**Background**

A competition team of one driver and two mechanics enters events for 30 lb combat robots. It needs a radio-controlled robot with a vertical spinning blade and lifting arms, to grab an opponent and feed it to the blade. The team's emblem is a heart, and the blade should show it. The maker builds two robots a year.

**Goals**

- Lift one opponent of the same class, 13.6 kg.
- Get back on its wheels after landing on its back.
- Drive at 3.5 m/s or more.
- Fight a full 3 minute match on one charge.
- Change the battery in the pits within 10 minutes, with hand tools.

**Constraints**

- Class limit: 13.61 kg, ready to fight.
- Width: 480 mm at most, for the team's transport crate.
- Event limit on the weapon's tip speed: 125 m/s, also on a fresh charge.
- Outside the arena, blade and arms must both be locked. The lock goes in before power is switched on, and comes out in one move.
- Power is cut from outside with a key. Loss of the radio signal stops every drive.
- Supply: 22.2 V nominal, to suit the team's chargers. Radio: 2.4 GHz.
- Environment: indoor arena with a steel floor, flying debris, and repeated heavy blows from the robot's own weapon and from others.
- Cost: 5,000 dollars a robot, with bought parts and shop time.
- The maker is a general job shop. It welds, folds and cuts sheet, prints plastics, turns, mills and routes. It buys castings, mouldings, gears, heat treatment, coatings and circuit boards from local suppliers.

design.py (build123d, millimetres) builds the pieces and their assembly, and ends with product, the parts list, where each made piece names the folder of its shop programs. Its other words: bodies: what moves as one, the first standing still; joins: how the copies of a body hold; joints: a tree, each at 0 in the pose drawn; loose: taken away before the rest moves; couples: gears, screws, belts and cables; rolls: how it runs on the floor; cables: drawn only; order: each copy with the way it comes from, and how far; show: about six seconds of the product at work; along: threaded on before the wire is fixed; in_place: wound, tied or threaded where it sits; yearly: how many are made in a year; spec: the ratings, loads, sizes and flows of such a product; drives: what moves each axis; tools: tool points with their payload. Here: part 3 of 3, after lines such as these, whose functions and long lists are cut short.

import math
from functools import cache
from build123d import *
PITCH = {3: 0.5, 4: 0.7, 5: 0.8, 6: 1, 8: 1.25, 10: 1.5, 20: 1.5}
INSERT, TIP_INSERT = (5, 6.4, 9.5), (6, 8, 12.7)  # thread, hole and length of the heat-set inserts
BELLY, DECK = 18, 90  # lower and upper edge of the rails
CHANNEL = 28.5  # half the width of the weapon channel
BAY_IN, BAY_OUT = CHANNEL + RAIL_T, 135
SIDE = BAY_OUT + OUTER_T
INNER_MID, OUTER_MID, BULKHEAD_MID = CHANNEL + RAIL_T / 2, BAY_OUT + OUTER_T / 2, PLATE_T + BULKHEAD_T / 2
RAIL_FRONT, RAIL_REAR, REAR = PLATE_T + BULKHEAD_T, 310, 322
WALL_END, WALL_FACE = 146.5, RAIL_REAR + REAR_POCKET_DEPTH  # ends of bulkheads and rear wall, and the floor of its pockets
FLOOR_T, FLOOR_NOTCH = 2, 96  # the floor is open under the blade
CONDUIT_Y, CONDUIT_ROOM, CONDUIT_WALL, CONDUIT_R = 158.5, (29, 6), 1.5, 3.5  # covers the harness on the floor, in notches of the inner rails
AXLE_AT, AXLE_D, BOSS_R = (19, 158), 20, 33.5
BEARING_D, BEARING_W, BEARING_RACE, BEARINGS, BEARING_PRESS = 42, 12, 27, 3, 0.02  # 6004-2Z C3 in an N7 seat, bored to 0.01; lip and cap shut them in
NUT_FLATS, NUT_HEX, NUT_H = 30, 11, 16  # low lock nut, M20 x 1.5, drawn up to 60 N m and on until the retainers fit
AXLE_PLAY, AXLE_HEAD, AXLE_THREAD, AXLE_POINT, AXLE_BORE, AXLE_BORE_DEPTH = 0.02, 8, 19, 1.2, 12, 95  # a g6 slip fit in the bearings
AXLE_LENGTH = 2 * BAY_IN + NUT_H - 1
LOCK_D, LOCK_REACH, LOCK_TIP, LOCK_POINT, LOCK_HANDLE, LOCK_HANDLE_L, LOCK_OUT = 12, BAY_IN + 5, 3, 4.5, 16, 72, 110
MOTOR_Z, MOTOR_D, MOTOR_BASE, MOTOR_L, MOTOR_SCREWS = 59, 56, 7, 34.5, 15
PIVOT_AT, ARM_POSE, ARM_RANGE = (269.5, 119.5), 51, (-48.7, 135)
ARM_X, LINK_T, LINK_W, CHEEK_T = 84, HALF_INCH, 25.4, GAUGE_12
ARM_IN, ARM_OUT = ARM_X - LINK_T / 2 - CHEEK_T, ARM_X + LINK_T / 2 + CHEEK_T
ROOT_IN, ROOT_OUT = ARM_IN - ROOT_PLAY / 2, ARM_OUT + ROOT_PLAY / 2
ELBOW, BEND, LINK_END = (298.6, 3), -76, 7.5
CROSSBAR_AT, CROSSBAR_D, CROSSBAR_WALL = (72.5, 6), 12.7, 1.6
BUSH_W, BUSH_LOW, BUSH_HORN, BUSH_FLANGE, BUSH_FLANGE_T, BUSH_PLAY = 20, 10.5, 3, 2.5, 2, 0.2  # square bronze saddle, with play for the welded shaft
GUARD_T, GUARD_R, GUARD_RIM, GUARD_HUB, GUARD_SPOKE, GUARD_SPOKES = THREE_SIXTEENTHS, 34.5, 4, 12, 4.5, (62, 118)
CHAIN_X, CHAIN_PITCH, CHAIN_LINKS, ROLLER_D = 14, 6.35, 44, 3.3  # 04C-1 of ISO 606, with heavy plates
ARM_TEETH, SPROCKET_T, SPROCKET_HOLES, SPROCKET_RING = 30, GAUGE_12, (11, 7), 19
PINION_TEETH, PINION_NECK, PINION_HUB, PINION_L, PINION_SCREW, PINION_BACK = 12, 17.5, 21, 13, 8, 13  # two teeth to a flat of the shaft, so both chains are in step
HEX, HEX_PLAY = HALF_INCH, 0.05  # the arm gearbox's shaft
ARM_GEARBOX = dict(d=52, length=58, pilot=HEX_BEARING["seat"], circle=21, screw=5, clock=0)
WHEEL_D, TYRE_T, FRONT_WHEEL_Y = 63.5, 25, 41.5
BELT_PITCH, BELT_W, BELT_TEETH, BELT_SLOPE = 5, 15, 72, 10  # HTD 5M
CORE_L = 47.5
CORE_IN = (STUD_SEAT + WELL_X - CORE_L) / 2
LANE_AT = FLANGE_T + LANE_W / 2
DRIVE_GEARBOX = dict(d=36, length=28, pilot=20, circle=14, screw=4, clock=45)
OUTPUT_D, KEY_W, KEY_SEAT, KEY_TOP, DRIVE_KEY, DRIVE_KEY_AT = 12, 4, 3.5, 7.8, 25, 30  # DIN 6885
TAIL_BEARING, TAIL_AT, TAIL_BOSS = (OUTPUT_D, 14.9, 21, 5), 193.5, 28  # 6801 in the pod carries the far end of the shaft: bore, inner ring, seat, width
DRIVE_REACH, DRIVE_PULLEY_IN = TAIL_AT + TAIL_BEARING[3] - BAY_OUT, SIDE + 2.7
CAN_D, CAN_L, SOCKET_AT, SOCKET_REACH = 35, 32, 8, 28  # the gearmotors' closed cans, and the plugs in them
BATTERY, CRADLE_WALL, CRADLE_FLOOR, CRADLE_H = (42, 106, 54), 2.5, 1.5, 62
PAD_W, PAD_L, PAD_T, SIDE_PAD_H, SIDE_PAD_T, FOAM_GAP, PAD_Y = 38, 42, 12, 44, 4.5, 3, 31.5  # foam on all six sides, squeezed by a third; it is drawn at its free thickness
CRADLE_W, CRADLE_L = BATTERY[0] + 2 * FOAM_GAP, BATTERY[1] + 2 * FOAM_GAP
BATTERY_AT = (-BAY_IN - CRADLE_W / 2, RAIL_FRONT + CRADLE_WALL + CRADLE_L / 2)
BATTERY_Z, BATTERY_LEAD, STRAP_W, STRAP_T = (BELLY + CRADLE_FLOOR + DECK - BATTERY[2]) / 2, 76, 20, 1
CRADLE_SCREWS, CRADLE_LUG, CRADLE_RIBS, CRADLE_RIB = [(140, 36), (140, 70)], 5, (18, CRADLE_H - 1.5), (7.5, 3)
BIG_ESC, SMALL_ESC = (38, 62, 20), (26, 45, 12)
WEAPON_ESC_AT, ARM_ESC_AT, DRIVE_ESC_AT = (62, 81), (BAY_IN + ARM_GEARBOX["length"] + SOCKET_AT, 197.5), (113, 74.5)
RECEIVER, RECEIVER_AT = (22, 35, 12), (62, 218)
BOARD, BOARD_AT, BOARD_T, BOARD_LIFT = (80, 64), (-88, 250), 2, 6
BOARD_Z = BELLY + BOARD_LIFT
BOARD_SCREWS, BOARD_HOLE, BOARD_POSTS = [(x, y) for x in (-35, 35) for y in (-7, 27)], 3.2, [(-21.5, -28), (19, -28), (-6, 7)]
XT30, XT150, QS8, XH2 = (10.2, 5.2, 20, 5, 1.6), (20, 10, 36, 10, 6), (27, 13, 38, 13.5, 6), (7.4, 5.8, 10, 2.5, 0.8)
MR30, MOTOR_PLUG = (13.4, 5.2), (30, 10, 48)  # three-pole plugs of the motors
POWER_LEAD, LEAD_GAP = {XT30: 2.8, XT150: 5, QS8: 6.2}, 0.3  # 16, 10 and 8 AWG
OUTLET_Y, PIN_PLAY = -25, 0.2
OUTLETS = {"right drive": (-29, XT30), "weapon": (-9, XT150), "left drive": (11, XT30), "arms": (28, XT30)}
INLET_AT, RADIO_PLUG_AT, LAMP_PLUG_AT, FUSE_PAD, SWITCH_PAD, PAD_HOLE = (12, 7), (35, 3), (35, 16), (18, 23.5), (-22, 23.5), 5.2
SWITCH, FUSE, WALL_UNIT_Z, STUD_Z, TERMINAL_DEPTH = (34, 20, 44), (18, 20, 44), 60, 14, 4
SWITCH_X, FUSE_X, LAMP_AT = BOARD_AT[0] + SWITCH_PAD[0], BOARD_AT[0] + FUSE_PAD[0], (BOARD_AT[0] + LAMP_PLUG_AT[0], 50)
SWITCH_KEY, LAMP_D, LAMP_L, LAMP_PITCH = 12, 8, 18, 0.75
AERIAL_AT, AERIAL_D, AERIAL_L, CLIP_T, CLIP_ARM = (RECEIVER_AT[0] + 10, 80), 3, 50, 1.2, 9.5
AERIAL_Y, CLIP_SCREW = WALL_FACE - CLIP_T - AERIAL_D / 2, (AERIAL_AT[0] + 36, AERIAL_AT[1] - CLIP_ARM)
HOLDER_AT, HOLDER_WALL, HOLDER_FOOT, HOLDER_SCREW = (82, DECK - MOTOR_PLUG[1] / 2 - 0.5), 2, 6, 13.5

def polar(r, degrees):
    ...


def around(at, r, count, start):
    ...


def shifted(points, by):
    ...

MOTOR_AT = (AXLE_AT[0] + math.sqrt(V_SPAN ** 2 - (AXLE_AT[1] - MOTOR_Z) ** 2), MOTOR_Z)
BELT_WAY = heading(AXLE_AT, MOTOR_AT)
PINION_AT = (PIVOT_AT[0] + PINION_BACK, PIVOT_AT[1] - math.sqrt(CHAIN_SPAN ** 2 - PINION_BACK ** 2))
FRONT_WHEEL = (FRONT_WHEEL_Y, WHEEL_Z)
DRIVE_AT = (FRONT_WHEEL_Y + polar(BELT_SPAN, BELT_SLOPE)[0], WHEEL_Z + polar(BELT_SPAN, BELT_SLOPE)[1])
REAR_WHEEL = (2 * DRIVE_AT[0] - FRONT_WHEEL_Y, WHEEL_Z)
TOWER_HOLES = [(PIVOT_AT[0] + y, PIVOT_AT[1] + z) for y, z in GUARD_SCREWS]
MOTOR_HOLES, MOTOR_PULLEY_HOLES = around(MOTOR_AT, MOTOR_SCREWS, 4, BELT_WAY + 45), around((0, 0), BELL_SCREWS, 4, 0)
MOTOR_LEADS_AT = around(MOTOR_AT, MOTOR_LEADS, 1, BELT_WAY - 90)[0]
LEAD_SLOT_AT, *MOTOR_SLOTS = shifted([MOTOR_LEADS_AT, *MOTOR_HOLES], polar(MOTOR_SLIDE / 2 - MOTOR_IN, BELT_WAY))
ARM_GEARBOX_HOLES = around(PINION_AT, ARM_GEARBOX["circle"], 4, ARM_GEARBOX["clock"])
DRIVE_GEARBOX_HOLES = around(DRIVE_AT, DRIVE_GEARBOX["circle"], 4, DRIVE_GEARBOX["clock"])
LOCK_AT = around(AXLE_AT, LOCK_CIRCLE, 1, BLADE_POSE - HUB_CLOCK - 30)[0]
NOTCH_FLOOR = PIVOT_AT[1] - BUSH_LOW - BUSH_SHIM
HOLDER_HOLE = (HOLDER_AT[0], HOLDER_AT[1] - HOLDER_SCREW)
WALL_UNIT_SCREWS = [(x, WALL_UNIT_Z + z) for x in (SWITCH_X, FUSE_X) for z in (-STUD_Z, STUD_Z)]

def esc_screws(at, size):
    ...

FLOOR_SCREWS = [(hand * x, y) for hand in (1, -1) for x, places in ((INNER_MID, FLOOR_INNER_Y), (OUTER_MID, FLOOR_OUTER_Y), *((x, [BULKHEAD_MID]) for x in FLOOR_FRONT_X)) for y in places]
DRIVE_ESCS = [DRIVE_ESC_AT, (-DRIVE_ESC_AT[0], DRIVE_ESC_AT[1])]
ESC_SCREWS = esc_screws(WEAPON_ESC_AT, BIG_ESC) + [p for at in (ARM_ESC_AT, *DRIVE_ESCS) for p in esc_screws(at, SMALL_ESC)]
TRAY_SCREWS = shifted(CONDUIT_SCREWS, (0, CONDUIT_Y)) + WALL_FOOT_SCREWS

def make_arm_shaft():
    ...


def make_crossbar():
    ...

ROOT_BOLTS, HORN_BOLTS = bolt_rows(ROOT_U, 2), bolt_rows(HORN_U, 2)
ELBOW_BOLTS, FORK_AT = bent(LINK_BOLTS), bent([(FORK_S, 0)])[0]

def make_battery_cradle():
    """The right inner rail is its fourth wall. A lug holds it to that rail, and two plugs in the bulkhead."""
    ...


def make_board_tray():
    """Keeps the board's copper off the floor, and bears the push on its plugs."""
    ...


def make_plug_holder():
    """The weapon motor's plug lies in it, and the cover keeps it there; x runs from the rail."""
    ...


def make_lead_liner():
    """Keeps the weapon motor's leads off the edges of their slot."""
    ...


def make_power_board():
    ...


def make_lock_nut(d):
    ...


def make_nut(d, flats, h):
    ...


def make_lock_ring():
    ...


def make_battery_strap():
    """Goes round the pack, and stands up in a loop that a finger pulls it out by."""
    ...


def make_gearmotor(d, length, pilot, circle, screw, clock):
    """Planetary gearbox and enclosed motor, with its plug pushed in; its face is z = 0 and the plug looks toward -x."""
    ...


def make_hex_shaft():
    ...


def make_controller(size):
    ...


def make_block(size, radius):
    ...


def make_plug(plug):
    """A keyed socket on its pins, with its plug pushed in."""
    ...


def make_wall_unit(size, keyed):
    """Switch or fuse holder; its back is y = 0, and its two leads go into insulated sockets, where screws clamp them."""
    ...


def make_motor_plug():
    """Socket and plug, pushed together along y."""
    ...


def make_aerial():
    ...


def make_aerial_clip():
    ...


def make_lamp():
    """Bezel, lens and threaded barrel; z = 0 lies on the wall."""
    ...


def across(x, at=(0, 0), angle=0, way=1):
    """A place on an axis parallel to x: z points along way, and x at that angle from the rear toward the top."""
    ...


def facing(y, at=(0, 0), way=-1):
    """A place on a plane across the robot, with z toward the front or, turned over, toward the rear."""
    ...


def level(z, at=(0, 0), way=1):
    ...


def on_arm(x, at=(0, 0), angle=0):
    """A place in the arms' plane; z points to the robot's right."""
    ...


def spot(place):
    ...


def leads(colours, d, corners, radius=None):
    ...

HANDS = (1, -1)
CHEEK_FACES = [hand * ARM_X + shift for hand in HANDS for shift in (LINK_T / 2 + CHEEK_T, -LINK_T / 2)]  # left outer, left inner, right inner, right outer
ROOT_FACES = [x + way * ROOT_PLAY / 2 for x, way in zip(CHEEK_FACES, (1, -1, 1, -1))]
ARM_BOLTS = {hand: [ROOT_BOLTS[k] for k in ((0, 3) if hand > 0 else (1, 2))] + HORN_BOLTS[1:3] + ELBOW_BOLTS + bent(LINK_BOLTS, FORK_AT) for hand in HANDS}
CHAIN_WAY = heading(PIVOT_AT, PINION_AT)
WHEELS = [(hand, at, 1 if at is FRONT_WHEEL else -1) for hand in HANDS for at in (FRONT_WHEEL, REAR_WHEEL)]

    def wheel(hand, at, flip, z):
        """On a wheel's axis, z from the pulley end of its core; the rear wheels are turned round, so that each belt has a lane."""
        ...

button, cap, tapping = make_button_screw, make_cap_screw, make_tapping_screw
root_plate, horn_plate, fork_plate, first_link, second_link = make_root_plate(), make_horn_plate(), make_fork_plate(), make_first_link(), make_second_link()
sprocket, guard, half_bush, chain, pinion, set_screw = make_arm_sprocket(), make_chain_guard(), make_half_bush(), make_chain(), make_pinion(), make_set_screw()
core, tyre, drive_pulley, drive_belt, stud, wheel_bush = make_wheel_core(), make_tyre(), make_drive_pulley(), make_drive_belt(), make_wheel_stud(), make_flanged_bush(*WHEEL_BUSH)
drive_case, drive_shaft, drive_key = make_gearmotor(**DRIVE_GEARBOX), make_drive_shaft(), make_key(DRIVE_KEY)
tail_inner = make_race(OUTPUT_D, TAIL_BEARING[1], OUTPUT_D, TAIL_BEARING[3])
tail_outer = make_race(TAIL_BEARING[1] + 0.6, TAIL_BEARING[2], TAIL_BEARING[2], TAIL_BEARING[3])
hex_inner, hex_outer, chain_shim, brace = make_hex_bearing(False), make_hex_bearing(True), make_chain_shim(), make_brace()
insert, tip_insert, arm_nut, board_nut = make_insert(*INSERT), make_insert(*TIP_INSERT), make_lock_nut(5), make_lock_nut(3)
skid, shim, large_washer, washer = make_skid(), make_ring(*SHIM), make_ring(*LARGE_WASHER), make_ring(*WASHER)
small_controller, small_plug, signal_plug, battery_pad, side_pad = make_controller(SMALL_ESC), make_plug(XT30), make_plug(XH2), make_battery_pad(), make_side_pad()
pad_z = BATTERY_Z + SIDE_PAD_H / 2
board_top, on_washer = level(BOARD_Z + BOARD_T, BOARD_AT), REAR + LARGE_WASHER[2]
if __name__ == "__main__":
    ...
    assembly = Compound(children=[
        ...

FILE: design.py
        across(INNER_MID, LOCK_AT) * make_lock_ring(),  # Lock ring-1
        # arms
        across(0, PIVOT_AT) * make_arm_shaft(),  # Arm shaft-1
        on_arm(0, CROSSBAR_AT) * make_crossbar(),  # Crossbar-1
        *[across(hand * CHAIN_X - SPROCKET_T / 2, PIVOT_AT, CHAIN_WAY + 180) * sprocket for hand in HANDS],  # Arm sprocket
        *[on_arm(x) * root_plate for x in ROOT_FACES],  # Root plate
        *[on_arm(hand * ARM_X + LINK_T / 2) * first_link for hand in HANDS],  # First link
        *[on_arm(hand * ARM_X + LINK_T / 2, ELBOW, BEND) * second_link for hand in HANDS],  # Second link
        *[on_arm(x) * horn_plate for x in CHEEK_FACES],  # Horn plate
        *[on_arm(x, FORK_AT) * fork_plate for x in CHEEK_FACES],  # Fork plate
        *[across(hand * (ROOT_OUT if at in ROOT_BOLTS else ARM_OUT), spot(on_arm(0, at)), 0, hand) * button(5, 25) for hand in HANDS for at in ARM_BOLTS[hand]],  # Arm bolt
        *[across(hand * (ROOT_IN if at in ROOT_BOLTS else ARM_IN), spot(on_arm(0, at)), 180 - ARM_POSE - BEND * (k > 3), -hand) * arm_nut for hand in HANDS for k, at in enumerate(ARM_BOLTS[hand])],  # Arm nut
        *[across(hand * (CHANNEL - BUSH_FLANGE_T), PIVOT_AT, 90 - 90 * hand, hand) * half_bush for hand in HANDS],  # Half bush
        *[Location((hand * INNER_MID, PIVOT_AT[0], NOTCH_FLOOR), (0, 0, 90)) * chain_shim for hand in HANDS],  # Chain shim
        *[across(hand * BAY_IN, PIVOT_AT, 90 - 90 * hand, hand) * guard for hand in HANDS],  # Chain guard
        *[across(hand * (BAY_IN + GUARD_T), at, 0, hand) * button(5, 16) for hand in HANDS for at in TOWER_HOLES],  # Guard screw
        *[across(hand * CHAIN_X, PIVOT_AT, CHAIN_WAY) * chain for hand in HANDS],  # Chain
        across(BAY_IN, PINION_AT, 0, -1) * make_gearmotor(**ARM_GEARBOX),  # Arm gearmotor-1
        across(BAY_IN, PINION_AT, CHAIN_WAY + 180, -1) * make_hex_shaft(),  # Arm gearmotor shaft-1
        *[across(CHANNEL, at, 0, -1) * button(5, 20) for at in ARM_GEARBOX_HOLES],  # Arm gearbox screw

        *[across(hand * CHAIN_X, PINION_AT, CHAIN_WAY + 180, hand) * pinion for hand in HANDS],  # Pinion
        *[across(hand * (CHAIN_X + PINION_SCREW), PINION_AT, CHAIN_WAY + 180, hand) * Location((0, (HEX_PLAY - HEX) / 2 - 4, 0), (90, 0, 0)) * set_screw for hand in HANDS],  # Pinion set screw
        *[across(hand * CHANNEL, PINION_AT, CHAIN_WAY + 180, -hand) * hex_inner for hand in HANDS],  # Hex bearing inner ring
        *[across(hand * CHANNEL, PINION_AT, 0, -hand) * hex_outer for hand in HANDS],  # Hex bearing outer ring
        # drive
        *[across(hand * BAY_OUT, DRIVE_AT, 0, hand) * drive_case for hand in HANDS],  # Drive gearmotor
        *[across(hand * BAY_OUT, DRIVE_AT, BELT_SLOPE, hand) * drive_shaft for hand in HANDS],  # Drive gearmotor shaft
        *[across(hand * SIDE, at, 0, hand) * button(4, 16) for hand in HANDS for at in DRIVE_GEARBOX_HOLES],  # Drive gearbox screw
        *[across(hand * (BAY_OUT + DRIVE_KEY_AT), DRIVE_AT, BELT_SLOPE, hand) * drive_key for hand in HANDS],  # Drive key
        *[across(hand * DRIVE_PULLEY_IN, DRIVE_AT, BELT_SLOPE, hand) * drive_pulley for hand in HANDS],  # Drive pulley
        *[across(hand * TAIL_AT, DRIVE_AT, 0, hand) * tail_inner for hand in HANDS],  # Tail bearing inner ring
        *[across(hand * TAIL_AT, DRIVE_AT, 0, hand) * tail_outer for hand in HANDS],  # Tail bearing outer ring
        *[wheel(*w, 0) * core for w in WHEELS],  # Wheel core
        *[wheel(*w, CORE_L - TYRE_T - 1) * tyre for w in WHEELS],  # Tyre
        *[across(hand * x, at, 0, hand * way) * wheel_bush for hand, at, _ in WHEELS for x, way in ((CORE_IN, -1), (CORE_IN + CORE_L, 1))],  # Wheel bush
        *[across(hand * BAY_OUT, at, 0, hand) * stud for hand, at, _ in WHEELS],  # Wheel stud
        *[across(hand * SIDE, at, 0, hand) * shim for hand, at, _ in WHEELS],  # Stud shim
        *[wheel(*w, LANE_AT) * drive_belt for w in WHEELS],  # Drive belt
        # electrics
        level(BELLY, BATTERY_AT) * make_battery_cradle(),  # Battery cradle-1
        *[across(-BAY_IN - CRADLE_LUG, at, 0, -1) * button(4, 16) for at in CRADLE_SCREWS],  # Cradle screw
        *[level(BELLY - FLOOR_T, at, -1) * tapping(9.5) for at in TRAY_SCREWS],  # Tray screw
        level(BATTERY_Z, BATTERY_AT) * make_block(BATTERY, 3),  # Battery-1
        level(BATTERY_Z, BATTERY_AT) * make_battery_strap(),  # Battery strap-1
        *[level(z, (BATTERY_AT[0], BATTERY_AT[1] + way * PAD_Y)) * battery_pad for z in (BELLY + CRADLE_FLOOR, (BATTERY_Z + BATTERY[2] + DECK - PAD_T) / 2) for way in HANDS],  # Battery pad
        *[across(BATTERY_AT[0] + hand * CRADLE_W / 2, (BATTERY_AT[1] + way * PAD_Y, pad_z), 0, -hand) * side_pad for hand in HANDS for way in HANDS],  # Side pad
        *[facing(BATTERY_AT[1] + way * CRADLE_L / 2, (BATTERY_AT[0], pad_z - 1), -way) * side_pad for way in HANDS],  # Side pad
        level(BELLY, WEAPON_ESC_AT) * make_controller(BIG_ESC),  # Weapon controller-1
        *[level(BELLY, at) * small_controller for at in (ARM_ESC_AT, *DRIVE_ESCS)],  # Motor controller
        *[level(BELLY - FLOOR_T, at, -1) * button(3, 6) for at in ESC_SCREWS],  # Controller screw
        level(BELLY, RECEIVER_AT) * make_block(RECEIVER, 1),  # Receiver-1
        level(BELLY, BOARD_AT) * make_board_tray(),  # Board tray-1
        level(BOARD_Z, BOARD_AT) * make_power_board(),  # Power board-1
        *[level(BELLY - FLOOR_T, at, -1) * button(3, 16) for at in shifted(BOARD_SCREWS, BOARD_AT)],  # Board screw
        *[board_top * Location(at) * board_nut for at in BOARD_SCREWS],  # Board nut
        board_top * Location(INLET_AT) * make_plug(QS8),  # Battery plug-1
        board_top * Location((OUTLETS["weapon"][0], OUTLET_Y)) * make_plug(XT150),  # Weapon plug-1
        *[board_top * Location((x, OUTLET_Y)) * small_plug for x, plug in OUTLETS.values() if plug is XT30],  # Controller plug
        *[board_top * Location(at) * signal_plug for at in (RADIO_PLUG_AT, LAMP_PLUG_AT)],  # Signal plug
        Location((SWITCH_X, WALL_FACE, WALL_UNIT_Z)) * make_wall_unit(SWITCH, True),  # Power switch-1
        Location((FUSE_X, WALL_FACE, WALL_UNIT_Z)) * make_wall_unit(FUSE, False),  # Main fuse-1
        *[facing(on_washer, at, 1) * button(4, 12) for at in WALL_UNIT_SCREWS],  # Switch screw
        facing(REAR, LAMP_AT, 1) * make_lamp(),  # Power lamp-1
        facing(WALL_FACE, LAMP_AT) * make_nut(LAMP_D, 10, 2),  # Lamp nut-1
        across(AERIAL_AT[0], (AERIAL_Y, AERIAL_AT[1])) * make_aerial(),  # Aerial-1
        facing(WALL_FACE, CLIP_SCREW) * Location((0, CLIP_ARM), (0, 0, -90)) * make_aerial_clip(),  # Aerial clip-1
        facing(on_washer, CLIP_SCREW, 1) * button(4, 16),  # Clip screw-1
        facing(WALL_FACE - 2 * CLIP_T, CLIP_SCREW) * make_lock_nut(4),  # Clip nut-1
        across(CHANNEL, LEAD_SLOT_AT, BELT_WAY) * make_lead_liner(),  # Lead liner-1
        Location((BAY_IN, *HOLDER_AT)) * make_plug_holder(),  # Plug holder-1
        across(BAY_IN + HOLDER_FOOT, HOLDER_HOLE) * button(4, 16),  # Holder screw-1
        Location((WEAPON_ESC_AT[0], *HOLDER_AT)) * make_motor_plug(),  # Motor plug-1
    ])


# ---------------------------------------------------------------- product
def copies(name, *numbers):
    return [f"{name}-{k}" for k in numbers]


def first(name, count, start=1):
    return copies(name, *range(start, start + count))


def put(names, way, travel):
    return {"put": names, "from": list(way), "travel": travel}


def made(name, material, finish, **more):
    return {name: {"folder": name.lower().replace(" ", "_"), "material": material, "finish": finish, **more}}


def screw(standard, finish="blackened steel"):
    return {"bought": standard, "finish": finish}


def unit(name, material, finish, grams, threads=(), **more):
    return {"bought": name, "material": material, "finish": finish, "grams": grams, **({"threads": list(threads)} if threads else {}), **more}


def tapped(d, start, end):
    return {"male": False, "d": d, "pitch": PITCH[d], "from": list(start), "to": list(end)}


def gearbox_threads(gearbox):
    return [tapped(gearbox["screw"], (*p, 0), (*p, -10)) for p in around((0, 0), gearbox["circle"], 4, gearbox["clock"])]


def controller_threads(size):
    return [tapped(3, (*p, 0), (*p, 6)) for p in esc_screws((0, 0), size)]


def heat_set(thread, hole, length, knurl, grams):
    return unit(f"heat-set insert M{thread} x {length}, knurl {knurl}, for a hole of {hole}", "brass", "brass", grams, [tapped(thread, (0, 0, 0), (0, 0, -length))])


def hinge(name, at, x=0, **more):
    return {"name": name, "type": "hinge", "on": "frame", "moves": name, "at": [x, *at], "axis": [-1, 0, 0], **more}


def wheel_copies(k):
    return [f"Wheel core-{k}", f"Tyre-{k}", *first("Wheel bush", 2, 2 * k - 1)]


def drive_module(name, k, hand):
    """An outer rail with its gearmotor, wheels, belts and pod, built on the bench; it comes off the robot as one."""
    out, back, wheels = (hand, 0, 0), (-hand, 0, 0), (2 * k - 1, 2 * k)
    steps = [{"put": [f"{name} outer rail-1"]}, put(copies("Wheel stud", *wheels), back, 70), put([f"Drive gearmotor-{k}", f"Drive gearmotor shaft-{k}"], back, 70),
             put(first("Drive gearbox screw", 4, 4 * k - 3), out, 25), put([f"Drive key-{k}"], (0, *polar(1, BELT_SLOPE)), 10), put(copies("Stud shim", *wheels), out, 60)]
    for w, way in zip(wheels, (out, back)):
        steps += [{"group": f"wheel {w}", "steps": [{"put": [f"Wheel core-{w}"]}, put([f"Tyre-{w}"], way, 30), put([f"Wheel bush-{2 * w - 1}"], back, 20), put([f"Wheel bush-{2 * w}"], out, 20)]}]
    steps += [put([f"Drive pulley-{k}", *(f"@wheel {w}" for w in wheels)], out, 60),
              {"put": copies("Drive belt", *wheels), "in_place": "wound"}]  # endless: they lie round the pulley and the wheels as these three slide on together
    steps += [{"group": f"{name} pod", "steps": [{"put": [f"{name} pod-1"]}, put(first("Pod insert", 3, 3 * k - 2), back, 12), put(first("Hatch insert", 3, 3 * k - 2), TOP, 12),
                                                 put([f"Tip insert-{k}"], FRONT, 14), put([f"Tail bearing inner ring-{k}", f"Tail bearing outer ring-{k}"], back, 55)]},
              put([f"@{name} pod"], out, 70), put(first("Pod screw", 3, 3 * k - 2), back, 20)]
    return [{"group": f"{name} drive", "steps": steps}, put([f"@{name} drive"], out, 80), put(first("Bulkhead screw", 3, 6 * k - 2), FRONT, 30)]


def arm_steps(k, hand):
    """Links, horns and forks of one arm; each set of bolts goes in from outside, its nuts from inside."""
    out, back, (outer, inner), bolt = (hand, 0, 0), (-hand, 0, 0), ((1, 2), (4, 3))[k - 1], 12 * (k - 1)
    bolted = lambda start, count: [put(first("Arm bolt", count, bolt + start), out, 30), put(first("Arm nut", count, bolt + start), back, 10)]
    c, s = polar(1, ARM_POSE)
    return [put([f"First link-{k}"], (0, -c, s), 40), *bolted(1, 2), put([f"Horn plate-{outer}"], out, 10), put([f"Horn plate-{inner}"], back, 10), *bolted(3, 2),
            put([f"Second link-{k}"], (0, -c, s), 40), *bolted(5, 4), put([f"Fork plate-{outer}"], out, 10), put([f"Fork plate-{inner}"], back, 10), *bolted(9, 4)]


LEFT, RIGHT, FRONT, BACK, TOP, BELOW = (1, 0, 0), (-1, 0, 0), (0, -1, 0), (0, 1, 0), (0, 0, 1), (0, 0, -1)
ALUMINIUM, BRIGHT, GOLD, GREEN, RED, BLACK = "aluminium 6061-T6", "aluminium", "#a8914f paint", "#1a7a62 anodised", "#6e1a1c paint", "#17191a plastic"
CHROMOLY, WEAR_PLATE = "alloy steel 42CrMo4", "wear steel 450 HB"
LAMINATE = "phenolic laminate"
WEAPON_MOTOR = "brushless outrunner motor 5020, 560 KV, 22.2 V, 60 A, 100 A peak"
ARM_MOTOR = "brushless planetary gearbox motor 52 mm, enclosed, with MR30 plug and 1/2 inch hexagon shaft, 180:1, 30 N m, 60 N m peak, slip clutch at 48 N m, 750 KV, 22.2 V, 17 A, 26 A peak"
HEX_BALL_BEARING = "flanged ball bearing FR8, shielded, 1/2 inch hexagon bore, 28.575 x 7.94, 2.4 kN static"
DRIVE_MOTOR = "brushless planetary gearbox motor 36 mm, enclosed, with MR30 plug, 13.7:1, 1000 KV, 22.2 V, 18 A, 30 A peak"
LAMP = "panel indicator lamp 8 mm, LED, 24 V DC, green"

# Rails: battery 6S, 22.2 V, 67 Wh, 225 A -> QS8 plug (110 A, 300 A peak) on the power board -> 125 A fuse -> power switch (175 A, 500 A peak) -> the board's main plane, in 8 AWG.
#   A match of 3 minutes takes about 55 Wh, or 50 A. All four controllers at their current limits take 186 A, which the fuse passes for 90 s and more;
#   the blade's spin-up ends it in 3.3 s.
#   The pack has no protection board: the fuse guards it against a short, and the controllers' cut-offs against running flat.
#   The switch is the stop: a hex key turns it through the rear wall, and it cuts every drive, the receiver and the lamp. It is turned with the lock pin in.
#   5 V, 0.5 A: regulator on the power board -> receiver. The lamp hangs on the main plane, behind a resettable fuse.
# Weapon motor, 60 A, 100 A peak: XT150 plugs (60 A, 150 A peak) before and behind a 120 A controller that limits it to 100 A, 10 AWG pair, 12 AWG phases; receiver channel 3.
# Arm gearmotor, 17 A, 26 A peak: 30 A blade fuse, XT30 plug, 40 A controller with brake and current limit, MR30 plug, 16 AWG; channel 4.
# Drive gearmotors, 18 A, 30 A peak each: 30 A blade fuses, XT30 plugs, 40 A controllers, MR30 plugs, 16 AWG; channels 1 and 2. On loss of signal all four brake to a stop.
# The harness is laid on the floor on the bench; floor and rear wall come off with it when the battery and the four motors are unplugged.
POWER, PHASES = ("red", "black"), ("yellow", "blue", "black")
LOW, TALL, HOP, THIN = BELLY + SMALL_ESC[2] / 2, BELLY + BIG_ESC[2] / 2, BELLY + 9, BELLY + 0.9
BOARD_TOP, OVERHEAD, MAIN_LEAD, MAIN_BEND = BOARD_Z + BOARD_T, HOLDER_AT[1], POWER_LEAD[QS8], 19.5
LANES = {"weapon": CONDUIT_Y - 9, "left drive": CONDUIT_Y - 0.5, "arms": CONDUIT_Y + 5.7, "signal": CONDUIT_Y + 9.8, "5 V": CONDUIT_Y + 12.4}  # side by side in the conduit


def on_board(at, z=0):
    return BOARD_AT[0] + at[0], BOARD_AT[1] + at[1], BOARD_TOP + z


def branch(name, end_x, end_y):
    """From its plug in an arch down to the floor, along its lane if it crosses the channel, and to its controller."""
    plug = OUTLETS[name][1]
    d, (x, y, top) = POWER_LEAD[plug], on_board((OUTLETS[name][0], OUTLET_Y), plug[2])
    bend, z = 3.7 * d, BELLY + d / 2 + 0.1
    lane = [(x, LANES[name], z), (end_x, LANES[name], z)] if name in LANES else []
    return leads(POWER, d, [(x, y, top), (x, y, top + bend + 0.3), (x, y - 2 * bend - 0.3, top + bend + 0.3), (x, y - 2 * bend - 0.3, z), *lane, (end_x, end_y, z)], bend)


def drive_phases(hand):
    x, y = hand * DRIVE_ESC_AT[0], DRIVE_ESC_AT[1] - SMALL_ESC[1] / 2
    block = hand * (BAY_OUT - DRIVE_GEARBOX["length"] - SOCKET_AT)
    return leads(PHASES, 2.8, [(x, y, LOW), (x, y - 15, LOW), (x, y - 15, DRIVE_AT[1]), (x, 95, DRIVE_AT[1]), (block, 128, DRIVE_AT[1]), (block, DRIVE_AT[0] - SOCKET_REACH, DRIVE_AT[1])])


def signal(pin, z, *corners):
    return leads(["white"], 1.5, [(RECEIVER_AT[0] + pin, RECEIVER_FRONT, z), *corners])


TERMINAL_Y, RECEIVER_FRONT, RADIO_X = WALL_FACE - SWITCH[1] + TERMINAL_DEPTH, RECEIVER_AT[1] - RECEIVER[1] / 2, on_board(RADIO_PLUG_AT)[0]
LOWER_TERMINAL, UPPER_TERMINAL, INLET_TOP = WALL_UNIT_Z - STUD_Z, WALL_UNIT_Z + STUD_Z, QS8[2] + MAIN_BEND + 0.5
DESCENT = MOTOR_LEADS_AT[0] + (OVERHEAD - MOTOR_LEADS_AT[1]) / math.tan(math.radians(BELT_WAY))
DRIVE_ESC_REAR, WEAPON_ESC_REAR, ARM_ESC_FRONT = DRIVE_ESC_AT[1] + SMALL_ESC[1] / 2, WEAPON_ESC_AT[1] + BIG_ESC[1] / 2, ARM_ESC_AT[1] - SMALL_ESC[1] / 2
CABLES = [
    # battery, fuse and switch
    *leads(POWER, MAIN_LEAD, [(BATTERY_AT[0], BATTERY_AT[1] + BATTERY[1] / 2, BATTERY_LEAD), (BATTERY_AT[0], 150, BATTERY_LEAD), (on_board(INLET_AT)[0], 215, BOARD_TOP + INLET_TOP),
                              on_board(INLET_AT, INLET_TOP), on_board(INLET_AT, QS8[2])], MAIN_BEND),
    *leads(["red"], MAIN_LEAD, [on_board(FUSE_PAD), on_board(FUSE_PAD, LOWER_TERMINAL - BOARD_TOP), (FUSE_X, TERMINAL_Y, LOWER_TERMINAL)], MAIN_BEND),
    *leads(["red"], MAIN_LEAD, [(FUSE_X, TERMINAL_Y, UPPER_TERMINAL), (FUSE_X, TERMINAL_Y - 25, UPPER_TERMINAL), (SWITCH_X, TERMINAL_Y - 25, UPPER_TERMINAL), (SWITCH_X, TERMINAL_Y, UPPER_TERMINAL)], MAIN_BEND),
    *leads(["red"], MAIN_LEAD, [on_board(SWITCH_PAD), on_board(SWITCH_PAD, LOWER_TERMINAL - BOARD_TOP), (SWITCH_X, TERMINAL_Y, LOWER_TERMINAL)], MAIN_BEND),
    # power board to the controllers
    *branch("weapon", WEAPON_ESC_AT[0], WEAPON_ESC_REAR), *branch("arms", ARM_ESC_AT[0], ARM_ESC_FRONT), *branch("left drive", DRIVE_ESC_AT[0], DRIVE_ESC_REAR),
    *branch("right drive", BOARD_AT[0] + OUTLETS["right drive"][0], DRIVE_ESC_REAR),
    # controllers to the motors
    *leads(PHASES, 4, [(WEAPON_ESC_AT[0], WEAPON_ESC_REAR - BIG_ESC[1], TALL), (WEAPON_ESC_AT[0], 30, TALL), (WEAPON_ESC_AT[0], 30, OVERHEAD), (WEAPON_ESC_AT[0], HOLDER_AT[0] - MOTOR_PLUG[2] / 2, OVERHEAD)]),
    *leads(PHASES, 4, [(WEAPON_ESC_AT[0], HOLDER_AT[0] + MOTOR_PLUG[2] / 2, OVERHEAD), (WEAPON_ESC_AT[0], DESCENT, OVERHEAD), (WEAPON_ESC_AT[0], *MOTOR_LEADS_AT), (CHANNEL, *MOTOR_LEADS_AT)]),
    *leads(PHASES, 2.8, [(ARM_ESC_AT[0], ARM_ESC_FRONT + SMALL_ESC[1], LOW), (ARM_ESC_AT[0], 227, LOW), (ARM_ESC_AT[0], 247, PINION_AT[1]), (ARM_ESC_AT[0], PINION_AT[0] - SOCKET_REACH, PINION_AT[1])]),
    *drive_phases(1), *drive_phases(-1),
    # 5 V, lamp, signals and aerial
    *leads(POWER, 1.3, [on_board(RADIO_PLUG_AT, XH2[2]), on_board(RADIO_PLUG_AT, 24), (RADIO_X, 210, BOARD_TOP + 24), (RADIO_X, 210, THIN), (RADIO_X, LANES["5 V"], THIN),
                        (RECEIVER_AT[0] - 7, LANES["5 V"], THIN), (RECEIVER_AT[0] - 7, RECEIVER_FRONT, THIN)]),
    *leads(POWER, 1.3, [on_board(LAMP_PLUG_AT, XH2[2]), on_board(LAMP_PLUG_AT, LAMP_AT[1] - BOARD_TOP), (LAMP_AT[0], REAR - LAMP_L, LAMP_AT[1])]),
    *signal(-5, HOP, (RECEIVER_AT[0] - 5, WEAPON_ESC_REAR, HOP)),
    *signal(0, HOP, (RECEIVER_AT[0], 125, HOP), (DRIVE_ESC_AT[0] - 9, 125, HOP), (DRIVE_ESC_AT[0] - 9, DRIVE_ESC_REAR, HOP)),
    *signal(5, HOP, (RECEIVER_AT[0] + 5, 162, HOP), (ARM_ESC_AT[0] - 9, 162, HOP), (ARM_ESC_AT[0] - 9, ARM_ESC_FRONT, HOP)),
    *signal(0, THIN, (RECEIVER_AT[0], LANES["signal"], THIN), (-BAY_IN - 3, LANES["signal"], THIN), (-BAY_IN - 15, LANES["signal"], HOP), (9 - DRIVE_ESC_AT[0], LANES["signal"], HOP),
            (9 - DRIVE_ESC_AT[0], DRIVE_ESC_REAR, HOP)),
    *leads(["grey"], 1.2, [(RECEIVER_AT[0], RECEIVER_AT[1] + RECEIVER[1] / 2, BELLY + 3), (RECEIVER_AT[0], 296, BELLY + 3), (RECEIVER_AT[0], AERIAL_Y, 34), (RECEIVER_AT[0], AERIAL_Y, AERIAL_AT[1]),
                           (AERIAL_AT[0], AERIAL_Y, AERIAL_AT[1])]),
]

product = {
    "name": "30 lb combat robot with vertical spinner and lifting arms",
    "yearly": 2,
    "pieces": {
        **made("Left inner rail", ALUMINIUM, BRIGHT), **made("Right inner rail", ALUMINIUM, BRIGHT),
        **made("Left outer rail", ALUMINIUM, "dark grey anodised"), **made("Right outer rail", ALUMINIUM, "dark grey anodised"),
        **made("Left bulkhead", ALUMINIUM, BRIGHT), **made("Right bulkhead", ALUMINIUM, BRIGHT),
        **made("Brace", ALUMINIUM, BRIGHT), **made("Conduit", "PA12", BLACK),
        **made("Rear wall", "HDPE", BLACK), **made("Floor", LAMINATE, "#1b1b1d plastic"), **made("Skid", "PA12", BLACK),
        **made("Front plate", WEAR_PLATE, RED), **made("Cover", LAMINATE, "#16282a plastic"), **made("Hatch", ALUMINIUM, "#222222 paint"),
        **made("Left pod", "PA12", BLACK), **made("Right pod", "PA12", BLACK),
        **made("Blade", WEAR_PLATE, RED), **made("Blade pulley", ALUMINIUM, BRIGHT), **made("Hub cap", ALUMINIUM, BRIGHT),
        **made("Axle", CHROMOLY, "yellow zinc steel", threads=[{"male": True, "d": AXLE_D, "pitch": PITCH[AXLE_D], "from": [0, 0, AXLE_LENGTH], "to": [0, 0, AXLE_LENGTH - AXLE_THREAD]}]),
        **made("Axle spacer", ALUMINIUM, BRIGHT), **made("Lock pin", ALUMINIUM, "red anodised"),
        **made("Nut retainer", ALUMINIUM, GREEN), **made("Motor pulley", ALUMINIUM, "black anodised"),
        **made("Arm shaft", CHROMOLY, GOLD), **made("Crossbar", CHROMOLY, GOLD),
        **made("Root plate", WEAR_PLATE, GOLD), **made("Arm sprocket", CHROMOLY, "#5e4f2a paint"),
        **made("First link", LAMINATE, "#1b1b1d plastic"), **made("Second link", LAMINATE, "#1b1b1d plastic"),
        **made("Horn plate", WEAR_PLATE, "zinc steel"), **made("Fork plate", WEAR_PLATE, "zinc steel"),
        **made("Chain guard", ALUMINIUM, GREEN), **made("Half bush", "phosphor bronze", "bronze"), **made("Chain shim", "stainless steel 304", "stainless steel"),
        **made("Wheel core", "PA12", BLACK), **made("Drive pulley", "PA12", BLACK), **made("Wheel stud", "aluminium 7075-T6", "dark grey anodised"),
        **made("Tyre", "rubber NR", "#5c302b rubber"),
        **made("Battery cradle", "PA12", BLACK), **made("Battery pad", "foam", "dark grey foam"), **made("Side pad", "foam", "dark grey foam"), **made("Board tray", "PA12", BLACK),
        **made("Plug holder", "PA12", BLACK), **made("Lead liner", "PA12", BLACK), **made("Power board", "FR4", "green"),
        # every screw without a lock nut goes into its metal thread with medium thread locker
        "Brace screw": screw("ISO7380 M6x25"), "Bulkhead screw": screw("ISO4762 M5x16"), "Rear screw": screw("ISO7380 M4x20"), "Floor screw": screw("ISO7380 M4x8"),
        "Armour screw": screw("ISO7380 M10x16"), "Tip screw": screw("ISO7380 M6x16"), "Cover screw": screw("ISO7380 M5x12"), "Pod screw": screw("ISO7380 M5x16"),
        "Hatch screw": screw("ISO7380 M5x10"), "Hub screw": screw("ISO4762 M6x30"), "Retainer screw": screw("ISO7380 M5x16"), "Motor screw": screw("ISO4762 M4x20"),
        "Motor pulley screw": screw("ISO4762 M4x16"), "Arm bolt": screw("ISO7380 M5x25"), "Guard screw": screw("ISO7380 M5x16"), "Arm gearbox screw": screw("ISO7380 M5x20"),
        "Pinion set screw": screw("ISO4026 M4x4"), "Drive gearbox screw": screw("ISO7380 M4x16"),
        "Tray screw": screw("TAPPING 2.9x9.5"), "Controller screw": screw("ISO7380 M3x6"), "Board screw": screw("ISO7380 M3x16"), "Switch screw": screw("ISO7380 M4x12"),
        "Skid screw": screw("ISO7380 M4x12"), "Cradle screw": screw("ISO7380 M4x16"), "Clip screw": screw("ISO7380 M4x16"), "Holder screw": screw("ISO7380 M4x16"),
        "Motor washer": screw("ISO7089 M4", "zinc steel"), "Wall washer": unit("large or penny washer ISO7093 M4, 12 x 1, zinc steel", "mild steel", "zinc steel", 0.77),
        "Stud shim": unit("shim ring 15 x 21 x 1, steel, DIN 988", "steel strip, cold rolled", "steel", 1.3), "Lock ring": {"bought": "ORING 9.5x1.5"},
        "Axle nut": unit("low nylon-insert lock nut M20 x 1.5, 16 high", "steel", "zinc steel", 46, [tapped(AXLE_D, (0, 0, 0), (0, 0, NUT_H))]),
        "Arm nut": screw("ISO7040 M5", "zinc steel"), "Board nut": screw("ISO10511 M3", "zinc steel"), "Clip nut": screw("ISO10511 M4", "zinc steel"),
        "Pod insert": heat_set(*INSERT, 7.1, 1.4), "Hatch insert": heat_set(*INSERT, 7.1, 1.4), "Tip insert": heat_set(*TIP_INSERT, 8.7, 2.9),
        "Bearing inner ring": {"bought": "BEARING 6004", "grams": 22}, "Bearing outer ring": {"bought": "BEARING 6004", "grams": 47},
        "Tail bearing inner ring": {"bought": "BEARING 6801", "grams": 2}, "Tail bearing outer ring": {"bought": "BEARING 6801", "grams": 4},
        "Hex bearing inner ring": unit(HEX_BALL_BEARING, "bearing steel", "steel", 7), "Hex bearing outer ring": unit(HEX_BALL_BEARING, "bearing steel", "steel", 15),
        "Wheel bush": unit("flanged plain bush 15 x 17 x 12, flange 23, plastic", "bearing plastic", "grey plastic", 1.15),
        "Drive key": unit("parallel key DIN6885 A 4 x 4 x 25, steel C45", "steel C45", "bright steel", 3),
        "Pinion": unit("sprocket 04C-1, 12 teeth, 1/2 inch hexagon bore timed to the teeth, hardened", "steel C45", "blackened steel", 22, [tapped(4, (0, -HEX / 2, PINION_SCREW), (0, -PINION_HUB / 2, PINION_SCREW))]),
        "Chain": unit("heavy roller chain 04CH-1 (25H), simplex, 44 pitches, 4.8 kN, matched pair, with connecting link", "steel", "blackened steel", 48),
        "Weapon belt": unit("cogged V-belt ZX, 10 x 6, inside length 650", "rubber", "black rubber", 38, flexible=True),
        "Drive belt": unit("timing belt round-tooth 5 mm, 15 wide, endless, 360 long, 72 teeth", "rubber", "black rubber", 18, flexible=True),
        "Weapon motor stator": unit(WEAPON_MOTOR, "aluminium and copper", "black anodised", 205, [tapped(4, (*p, 0), (*p, 9)) for p in around((0, 0), MOTOR_SCREWS, 4, 0)]),
        "Weapon motor rotor": unit(WEAPON_MOTOR, "aluminium and steel", "black anodised", 135, [tapped(4, (*p, MOTOR_L), (*p, MOTOR_L - 6.5)) for p in MOTOR_PULLEY_HOLES]),
        "Arm gearmotor": unit(ARM_MOTOR, "steel and aluminium", "grey anodised", 650, gearbox_threads(ARM_GEARBOX)),
        "Arm gearmotor shaft": unit(ARM_MOTOR, "hardened steel", "steel", 96),
        "Drive gearmotor": unit(DRIVE_MOTOR, "steel and aluminium", "grey anodised", 225, gearbox_threads(DRIVE_GEARBOX)),
        "Drive gearmotor shaft": unit(DRIVE_MOTOR, "hardened steel", "steel", 67),
        "Battery": unit("lithium polymer battery 6S, 22.2 V, 3000 mAh, 75 C, with balance lead", "lithium polymer", "blue plastic", 460),
        "Battery strap": unit("hook-and-loop battery strap 20 x 250", "polyamide webbing", "orange fabric", 4, flexible=True),
        "Weapon controller": unit("brushless speed controller 120 A, 6S, 22.2 V, with brake, current limit and low-voltage cut-off", "aluminium", "red anodised", 95, controller_threads(BIG_ESC)),
        "Motor controller": unit("reversing brushless speed controller 40 A, 6S, 22.2 V, with brake, current limit and low-voltage cut-off", "aluminium", "blue anodised", 30, controller_threads(SMALL_ESC)),
        "Receiver": unit("radio receiver 2.4 GHz, 6 channels, 5 V, with failsafe", "ABS", "black plastic", 10),
        "Battery plug": unit("QS8 connector, 110 A, 300 A peak, upright socket and plug", "PA6 and copper", "black plastic", 36),
        "Weapon plug": unit("XT150 connector, two poles keyed together, 60 A, 150 A peak, upright socket and plug", "PA6 and brass", "red plastic", 18),
        "Controller plug": unit("XT30 connector, 30 A peak, upright board socket and plug", "PA6 and brass", "yellow plastic", 3),
        "Signal plug": unit("XH connector 2-way, board socket and plug", "PA6 and brass", "white plastic", 0.5),
        "Power switch": unit("screw-operated power switch 175 A, 500 A peak, 48 V, with insulated screw terminals", "PA6 and copper", "white plastic", 60, [tapped(4, (0, 0, z), (0, -8, z)) for z in (-STUD_Z, STUD_Z)]),
        "Main fuse": unit("MIDI fuse 125 A, 32 V, in its holder with insulated screw terminals", "PA6 and copper", "black plastic", 25, [tapped(4, (0, 0, z), (0, -8, z)) for z in (-STUD_Z, STUD_Z)]),
        "Motor plug": unit("XT150 connector, three poles keyed together, 60 A, 150 A peak, socket and plug", "PA6 and brass", "red plastic", 27),
        "Aerial": unit("sleeve aerial 2.4 GHz, 3 x 50, on a coaxial lead", "copper and PVC", "grey plastic", 1),
        "Aerial clip": unit("nylon P-clip 3 mm, 10 wide, M4, black", "PA6", "black plastic", 0.5, flexible=True),
        "Power lamp": unit(LAMP, "brass, nickel-plated", "green plastic", 4.2, [{"male": True, "d": LAMP_D, "pitch": LAMP_PITCH, "from": [0, 0, 0], "to": [0, 0, 2 - LAMP_L]}]),
        "Lamp nut": unit(LAMP, "brass, nickel-plated", "nickel", 0.6, [{"male": False, "d": LAMP_D, "pitch": LAMP_PITCH, "from": [0, 0, 0], "to": [0, 0, 2]}]),
    },
    "bodies": {
        "frame": ["Left inner rail-1"],
        "blade": ["Blade-1", "Blade pulley-1", "Hub cap-1", *first("Hub screw", 6), *first("Bearing outer ring", BEARINGS)],
        "weapon motor": ["Weapon motor rotor-1", "Motor pulley-1", *first("Motor pulley screw", 4)],
        "arms": ["Arm shaft-1", "Crossbar-1", *first("Arm sprocket", 2), *first("Root plate", 4), *first("First link", 2), *first("Second link", 2),
                 *first("Horn plate", 4), *first("Fork plate", 4), *first("Arm bolt", 24), *first("Arm nut", 24)],
        "arm motor": ["Arm gearmotor shaft-1", *first("Pinion", 2), *first("Pinion set screw", 2), *first("Hex bearing inner ring", 2)],
        "lock": ["Lock pin-1", "Lock ring-1"],
        **{f"{side} drive": [f"Drive gearmotor shaft-{k}", f"Drive key-{k}", f"Drive pulley-{k}", f"Tail bearing inner ring-{k}"] for k, side in ((1, "left"), (2, "right"))},
        "left front wheel": wheel_copies(1), "left rear wheel": wheel_copies(2), "right front wheel": wheel_copies(3), "right rear wheel": wheel_copies(4),
    },
    "joins": [
        *[[name, "Arm shaft-1", "weld"] for name in first("Arm sprocket", 2) + first("Root plate", 4)],  # TIG, with a gauge block between each pair of plates and a rod through the sprockets' teeth
        *[[name, "Crossbar-1", "weld"] for name in first("Root plate", 4)],
        *[join for k, side in ((1, "Left"), (2, "Right")) for join in (
            [f"Hex bearing outer ring-{k}", f"{side} inner rail-1", "press"], [f"Tail bearing outer ring-{k}", f"{side} pod-1", "press"],
            *([name, f"{side} outer rail-1", "press"] for name in first("Wheel stud", 2, 2 * k - 1)))],
        *[[name, "Blade pulley-1", "press"] for name in first("Bearing outer ring", BEARINGS)],
        *[[f"Wheel bush-{k}", f"Wheel core-{(k + 1) // 2}", "press"] for k in range(1, 9)],
        *[[f"Tyre-{k}", f"Wheel core-{k}", "glue"] for k in range(1, 5)],
        # the inserts are knurled and melted in
        *[[name, f"{side} pod-1", "press"] for k, side in ((1, "Left"), (2, "Right")) for name in (*first("Pod insert", 3, 3 * k - 2), *first("Hatch insert", 3, 3 * k - 2), f"Tip insert-{k}")],
        *[[name, "Power board-1", "solder"] for name in ("Battery plug-1", "Weapon plug-1", *first("Controller plug", 3), *first("Signal plug", 2))],
        # double-sided tape
        ["Receiver-1", "Floor-1", "glue"], *[[name, "Right inner rail-1", "glue"] for name in first("Side pad", 2)],
        *[[name, "Battery cradle-1", "glue"] for name in first("Battery pad", 2) + first("Side pad", 4, 3)], *[[name, "Battery-1", "glue"] for name in first("Battery pad", 2, 3)],
        ["Battery strap-1", "Battery-1", "tie"],
        ["Aerial-1", "Aerial clip-1", "clamp"], ["Lead liner-1", "Left inner rail-1", "glue"],
    ],
    "joints": [
        hinge("blade", AXLE_AT, after={"lock": LOCK_OUT}), hinge("weapon motor", MOTOR_AT), hinge("arm motor", PINION_AT),
        # from the forks on the ground to the horns just over it; no sensor sets these ends: the driver does, and the clutch slips if he is late
        hinge("arms", PIVOT_AT, range=list(ARM_RANGE), after={"lock": LOCK_OUT}),
        {"name": "lock", "type": "slide", "on": "frame", "moves": "lock", "at": [BAY_IN, *LOCK_AT], "axis": [1, 0, 0], "range": [0, LOCK_OUT], "loose": True},
        *[{**hinge(f"{side} {name}", at, hand * x), "axis": [1, 0, 0]} for side, hand in (("left", 1), ("right", -1))
          for name, at, x in (("drive", DRIVE_AT, BAY_OUT), ("front wheel", FRONT_WHEEL, CORE_IN + CORE_L / 2), ("rear wheel", REAR_WHEEL, CORE_IN + CORE_L / 2))],
    ],

    "couples": [
        {"follows": "weapon motor", "drive": "blade", "between": ["Motor pulley-1", "Blade pulley-1"], "belt": "Weapon belt-1"},
        *[{"follows": "arm motor", "drive": "arms", "between": [f"Pinion-{k}", f"Arm sprocket-{k}"], "belt": f"Chain-{k}"} for k in (1, 2)],
        *[couple for k, side in ((1, "left"), (2, "right")) for couple in (
            {"follows": f"{side} drive", "drive": f"{side} front wheel", "between": [f"Drive pulley-{k}", f"Wheel core-{2 * k - 1}"], "belt": f"Drive belt-{2 * k - 1}"},
            {"follows": f"{side} rear wheel", "drive": f"{side} drive", "between": [f"Wheel core-{2 * k}", f"Drive pulley-{k}"], "belt": f"Drive belt-{2 * k}"})],
    ],
    "rolls": {"along": [0, -1, 0], "wheels": [["left front wheel", "Tyre-1"], ["left rear wheel", "Tyre-2"], ["right front wheel", "Tyre-3"], ["right rear wheel", "Tyre-4"]]},
    "drives": [
        # 17 mN m/A x 2 at 94%; unloaded 12,430 rpm / 2 = 6,216 rpm, 99 m/s at the tooth
        {"joint": "blade", "by": ["Weapon motor stator-1", "Weapon motor rotor-1"], "rated": 1.9, "peak": 3.2, "speed": 37300},
        # 12.7 mN m/A x 180 x 30/12 at 73%; unloaded 16,650 rpm / 450 = 37 rpm. An opponent asks 55 N m: 23 N m of the gearbox and 0.9 kN of each chain, which is allowed 1.08.
        # At the current limit the gearbox gives 44 N m; its clutch slips at 120 N m on the arms, or 2 kN in each chain, so that no blow or overrun breaks them
        {"joint": "arms", "by": ["Arm gearmotor-1", "Arm gearmotor shaft-1"], "rated": 68, "peak": 107, "speed": 220},
        # 9.5 mN m/A x 13.7 x 25/20 at 82%; unloaded 22,200 rpm / 17.1 = 1,296 rpm, 4.3 m/s. The tyres slip at 1.9 N m
        *[{"joint": f"{side} front wheel", "by": [f"Drive gearmotor-{k}", f"Drive gearmotor shaft-{k}"], "rated": 2.4, "peak": 4, "speed": 7770} for k, side in ((1, "left"), (2, "right"))],
    ],
    # A whole opponent, with the chassis held down. Standing free, the rear wheels lift at 5.5 kg, and on its skids the robot bears 8 kg at full reach: one end of an opponent, taken deep on the forks
    "tools": [{"on": name, "at": [round(v, 1) for v in on_arm(hand * ARM_X, (FORK_AT[0] + 50, FORK_AT[1] - 2)).position], "payload_kg": 6.8} for name, hand in (("Fork plate-1", 1), ("Fork plate-4", -1))],
    "cables": CABLES,
    "order": [
        # the channel, built up from the left rail
        {"put": ["Left inner rail-1"]}, put(["Hex bearing inner ring-1", "Hex bearing outer ring-1"], RIGHT, 15), put(["Lead liner-1", "Plug holder-1"], LEFT, 20), put(["Holder screw-1"], LEFT, 20),
        put(["Arm gearmotor-1", "Arm gearmotor shaft-1"], LEFT, 90), put(first("Arm gearbox screw", 4), RIGHT, 25), put(["Pinion-1"], RIGHT, 65), put(["Pinion-2"], RIGHT, 40),
        *[put([f"Pinion set screw-{k}"], (0, *polar(1, CHAIN_WAY + 90 * hand)), 8) for k, hand in enumerate(HANDS, 1)],
        {"group": "weapon motor", "steps": [{"put": ["Weapon motor stator-1", "Weapon motor rotor-1"]}, put(["Motor pulley-1"], RIGHT, 15), put(first("Motor pulley screw", 4), RIGHT, 25)]},
        put(["@weapon motor"], RIGHT, 20), put(first("Motor washer", 4), LEFT, 5), put(first("Motor screw", 4), LEFT, 25),
        put(first("Brace", 2), RIGHT, 20), put(first("Brace screw", 2), LEFT, 30),
        {"put": ["Weapon belt-1"], "in_place": "wound"},  # endless: it hangs on the motor pulley, and is looped over the blade's as the rotor comes down from behind the uprights
        {"group": "right rail", "steps": [{"put": ["Right inner rail-1"]}, put(["Hex bearing inner ring-2", "Hex bearing outer ring-2"], LEFT, 15), put(first("Side pad", 2), RIGHT, 10)]},
        put(["@right rail"], RIGHT, 20), put(first("Brace screw", 2, 3), RIGHT, 30),
        {"group": "cradle", "steps": [{"put": ["Battery cradle-1"]}, put(first("Battery pad", 2), TOP, 65), put(first("Side pad", 4, 3), TOP, 60)]},
        put(["@cradle"], RIGHT, 20), put(first("Cradle screw", 2), RIGHT, 20),
        put(["Left bulkhead-1", "Right bulkhead-1"], FRONT, 20), put(first("Bulkhead screw", 3) + first("Bulkhead screw", 3, 7), FRONT, 30),
        # weapon
        {"group": "rotor", "steps": [{"put": ["Blade pulley-1"]}, *[put([f"Bearing inner ring-{k}", f"Bearing outer ring-{k}"], LEFT, 45) for k in (1, 2, 3)],
                                     put(["Blade-1"], LEFT, 30), put(["Hub cap-1"], LEFT, 20), put(first("Hub screw", 3), RIGHT, 40), put(first("Hub screw", 3, 4), LEFT, 35)]},
        {"group": "weapon", "steps": [{"put": ["@rotor"]}, put(["Axle spacer-1"], LEFT, 10), put(["Axle spacer-2"], RIGHT, 10)]},
        put(["@weapon"], (0, 1, 1), 200), put(["Axle-1"], LEFT, 115), put(["Axle nut-1"], RIGHT, 30),
        put(["Nut retainer-1"], LEFT, 15), put(["Nut retainer-2"], RIGHT, 30), put(first("Retainer screw", 3), LEFT, 20), put(first("Retainer screw", 3, 4), RIGHT, 20),
        {"group": "lock", "steps": [{"put": ["Lock pin-1"]}, put(["Lock ring-1"], RIGHT, 45)]}, put(["@lock"], LEFT, LOCK_REACH + 5),
        # drive, rear wall and floor
        *drive_module("Left", 1, 1), *drive_module("Right", 2, -1),
        {"group": "aerial", "steps": [{"put": ["Aerial clip-1"]}, put(["Aerial-1"], LEFT, 20)]},
        {"group": "rear", "steps": [{"put": ["Rear wall-1"]}, put(["Power switch-1", "Main fuse-1"], FRONT, 15), put(["@aerial"], FRONT, 15), put(first("Wall washer", 5, 9), BACK, 5),
                                    put([*first("Switch screw", 4), "Clip screw-1", "Power lamp-1"], BACK, 25), put(["Clip nut-1", "Lamp nut-1"], FRONT, 20)]},
        {"group": "board", "steps": [{"put": ["Power board-1"]}, put(["Battery plug-1", "Weapon plug-1", *first("Controller plug", 3), *first("Signal plug", 2)], TOP, 8)]},
        {"group": "floor", "steps": [{"put": ["Floor-1"]}, put(["Weapon controller-1", *first("Motor controller", 3), "Receiver-1", "Board tray-1", "Conduit-1", "@rear"], TOP, 10),
                                     put(first("Tray screw", len(TRAY_SCREWS)) + first("Controller screw", 8), BELOW, 15), put(["@board"], TOP, 10), put(first("Board screw", 4), BELOW, 20),
                                     put(first("Board nut", 4), TOP, 10)]},
        put(["@floor"], BELOW, 90), put(first("Floor screw", len(FLOOR_SCREWS)) + first("Skid", 2), BELOW, 12), put(first("Skid screw", 4), BELOW, 25),
        put(first("Wall washer", 8), BACK, 5), put(first("Rear screw", 8), BACK, 25),
        # battery, covers and armour
        {"group": "pack", "steps": [{"put": ["Battery-1"]}, put(["Battery strap-1"], FRONT, 70)]},
        {"put": ["@pack"], "path": [[0, 0, 54], [-26, 0, 0], [0, 0, 60]]}, put([*first("Battery pad", 2, 3), "Motor plug-1"], TOP, 20),
        {"put": ["Cover-1"], "path": [[0, 0, 5], [130, 0, 0]]}, {"put": ["Cover-2"], "path": [[0, 0, 5], [-130, 0, 0]]}, put(first("Cover screw", 14), TOP, 30),
        put(first("Hatch", 2), TOP, 10), put(first("Hatch screw", 10), TOP, 15),
        put(first("Front plate", 2), FRONT, 10), put(first("Armour screw", 6) + first("Tip screw", 2), FRONT, 20),
        # arms
        {"group": "weldment", "steps": [{"put": ["Arm shaft-1"]}, put(["Arm sprocket-1"], LEFT, 90), put(["Arm sprocket-2"], RIGHT, 90), put(["Root plate-2"], LEFT, 25), put(["Root plate-3"], RIGHT, 25),
                                        put(["Crossbar-1"], LEFT, 190), put(["Root plate-1"], LEFT, 10), put(["Root plate-4"], RIGHT, 10)]},
        put(first("Chain shim", 2), TOP, 15), put(first("Half bush", 2), TOP, 20), put(["@weldment"], TOP, 60), put(first("Chain guard", 2), (0, 0, 1), 30),
        put(first("Guard screw", 2), LEFT, 20), put(first("Guard screw", 2, 3), RIGHT, 20), {"put": first("Chain", 2), "in_place": "opened"},  # at their connecting links
        *arm_steps(1, 1), *arm_steps(2, -1),
    ],
    "show": [{"move": {"lock": LOCK_OUT}, "seconds": 0.5}, {"move": {"arms": -48.5, "blade": 360}, "seconds": 1.2}, {"move": {"roll": 250, "blade": 1440}, "seconds": 1.5, "steady": True},
             {"move": {"arms": 10, "blade": 2520}, "seconds": 1.2}, {"move": {"arms": 120, "blade": 3240}, "seconds": 1.2}, {"move": {"arms": 0, "roll": 0, "blade": 3600}, "seconds": 1.3}],
    "spec": {"grams": 13500,
             "size": [435, None, None], "volts": 22.2,
             "loads": [{"joint": "arms", "newton_metres": 120}]},  # where the clutch slips
}
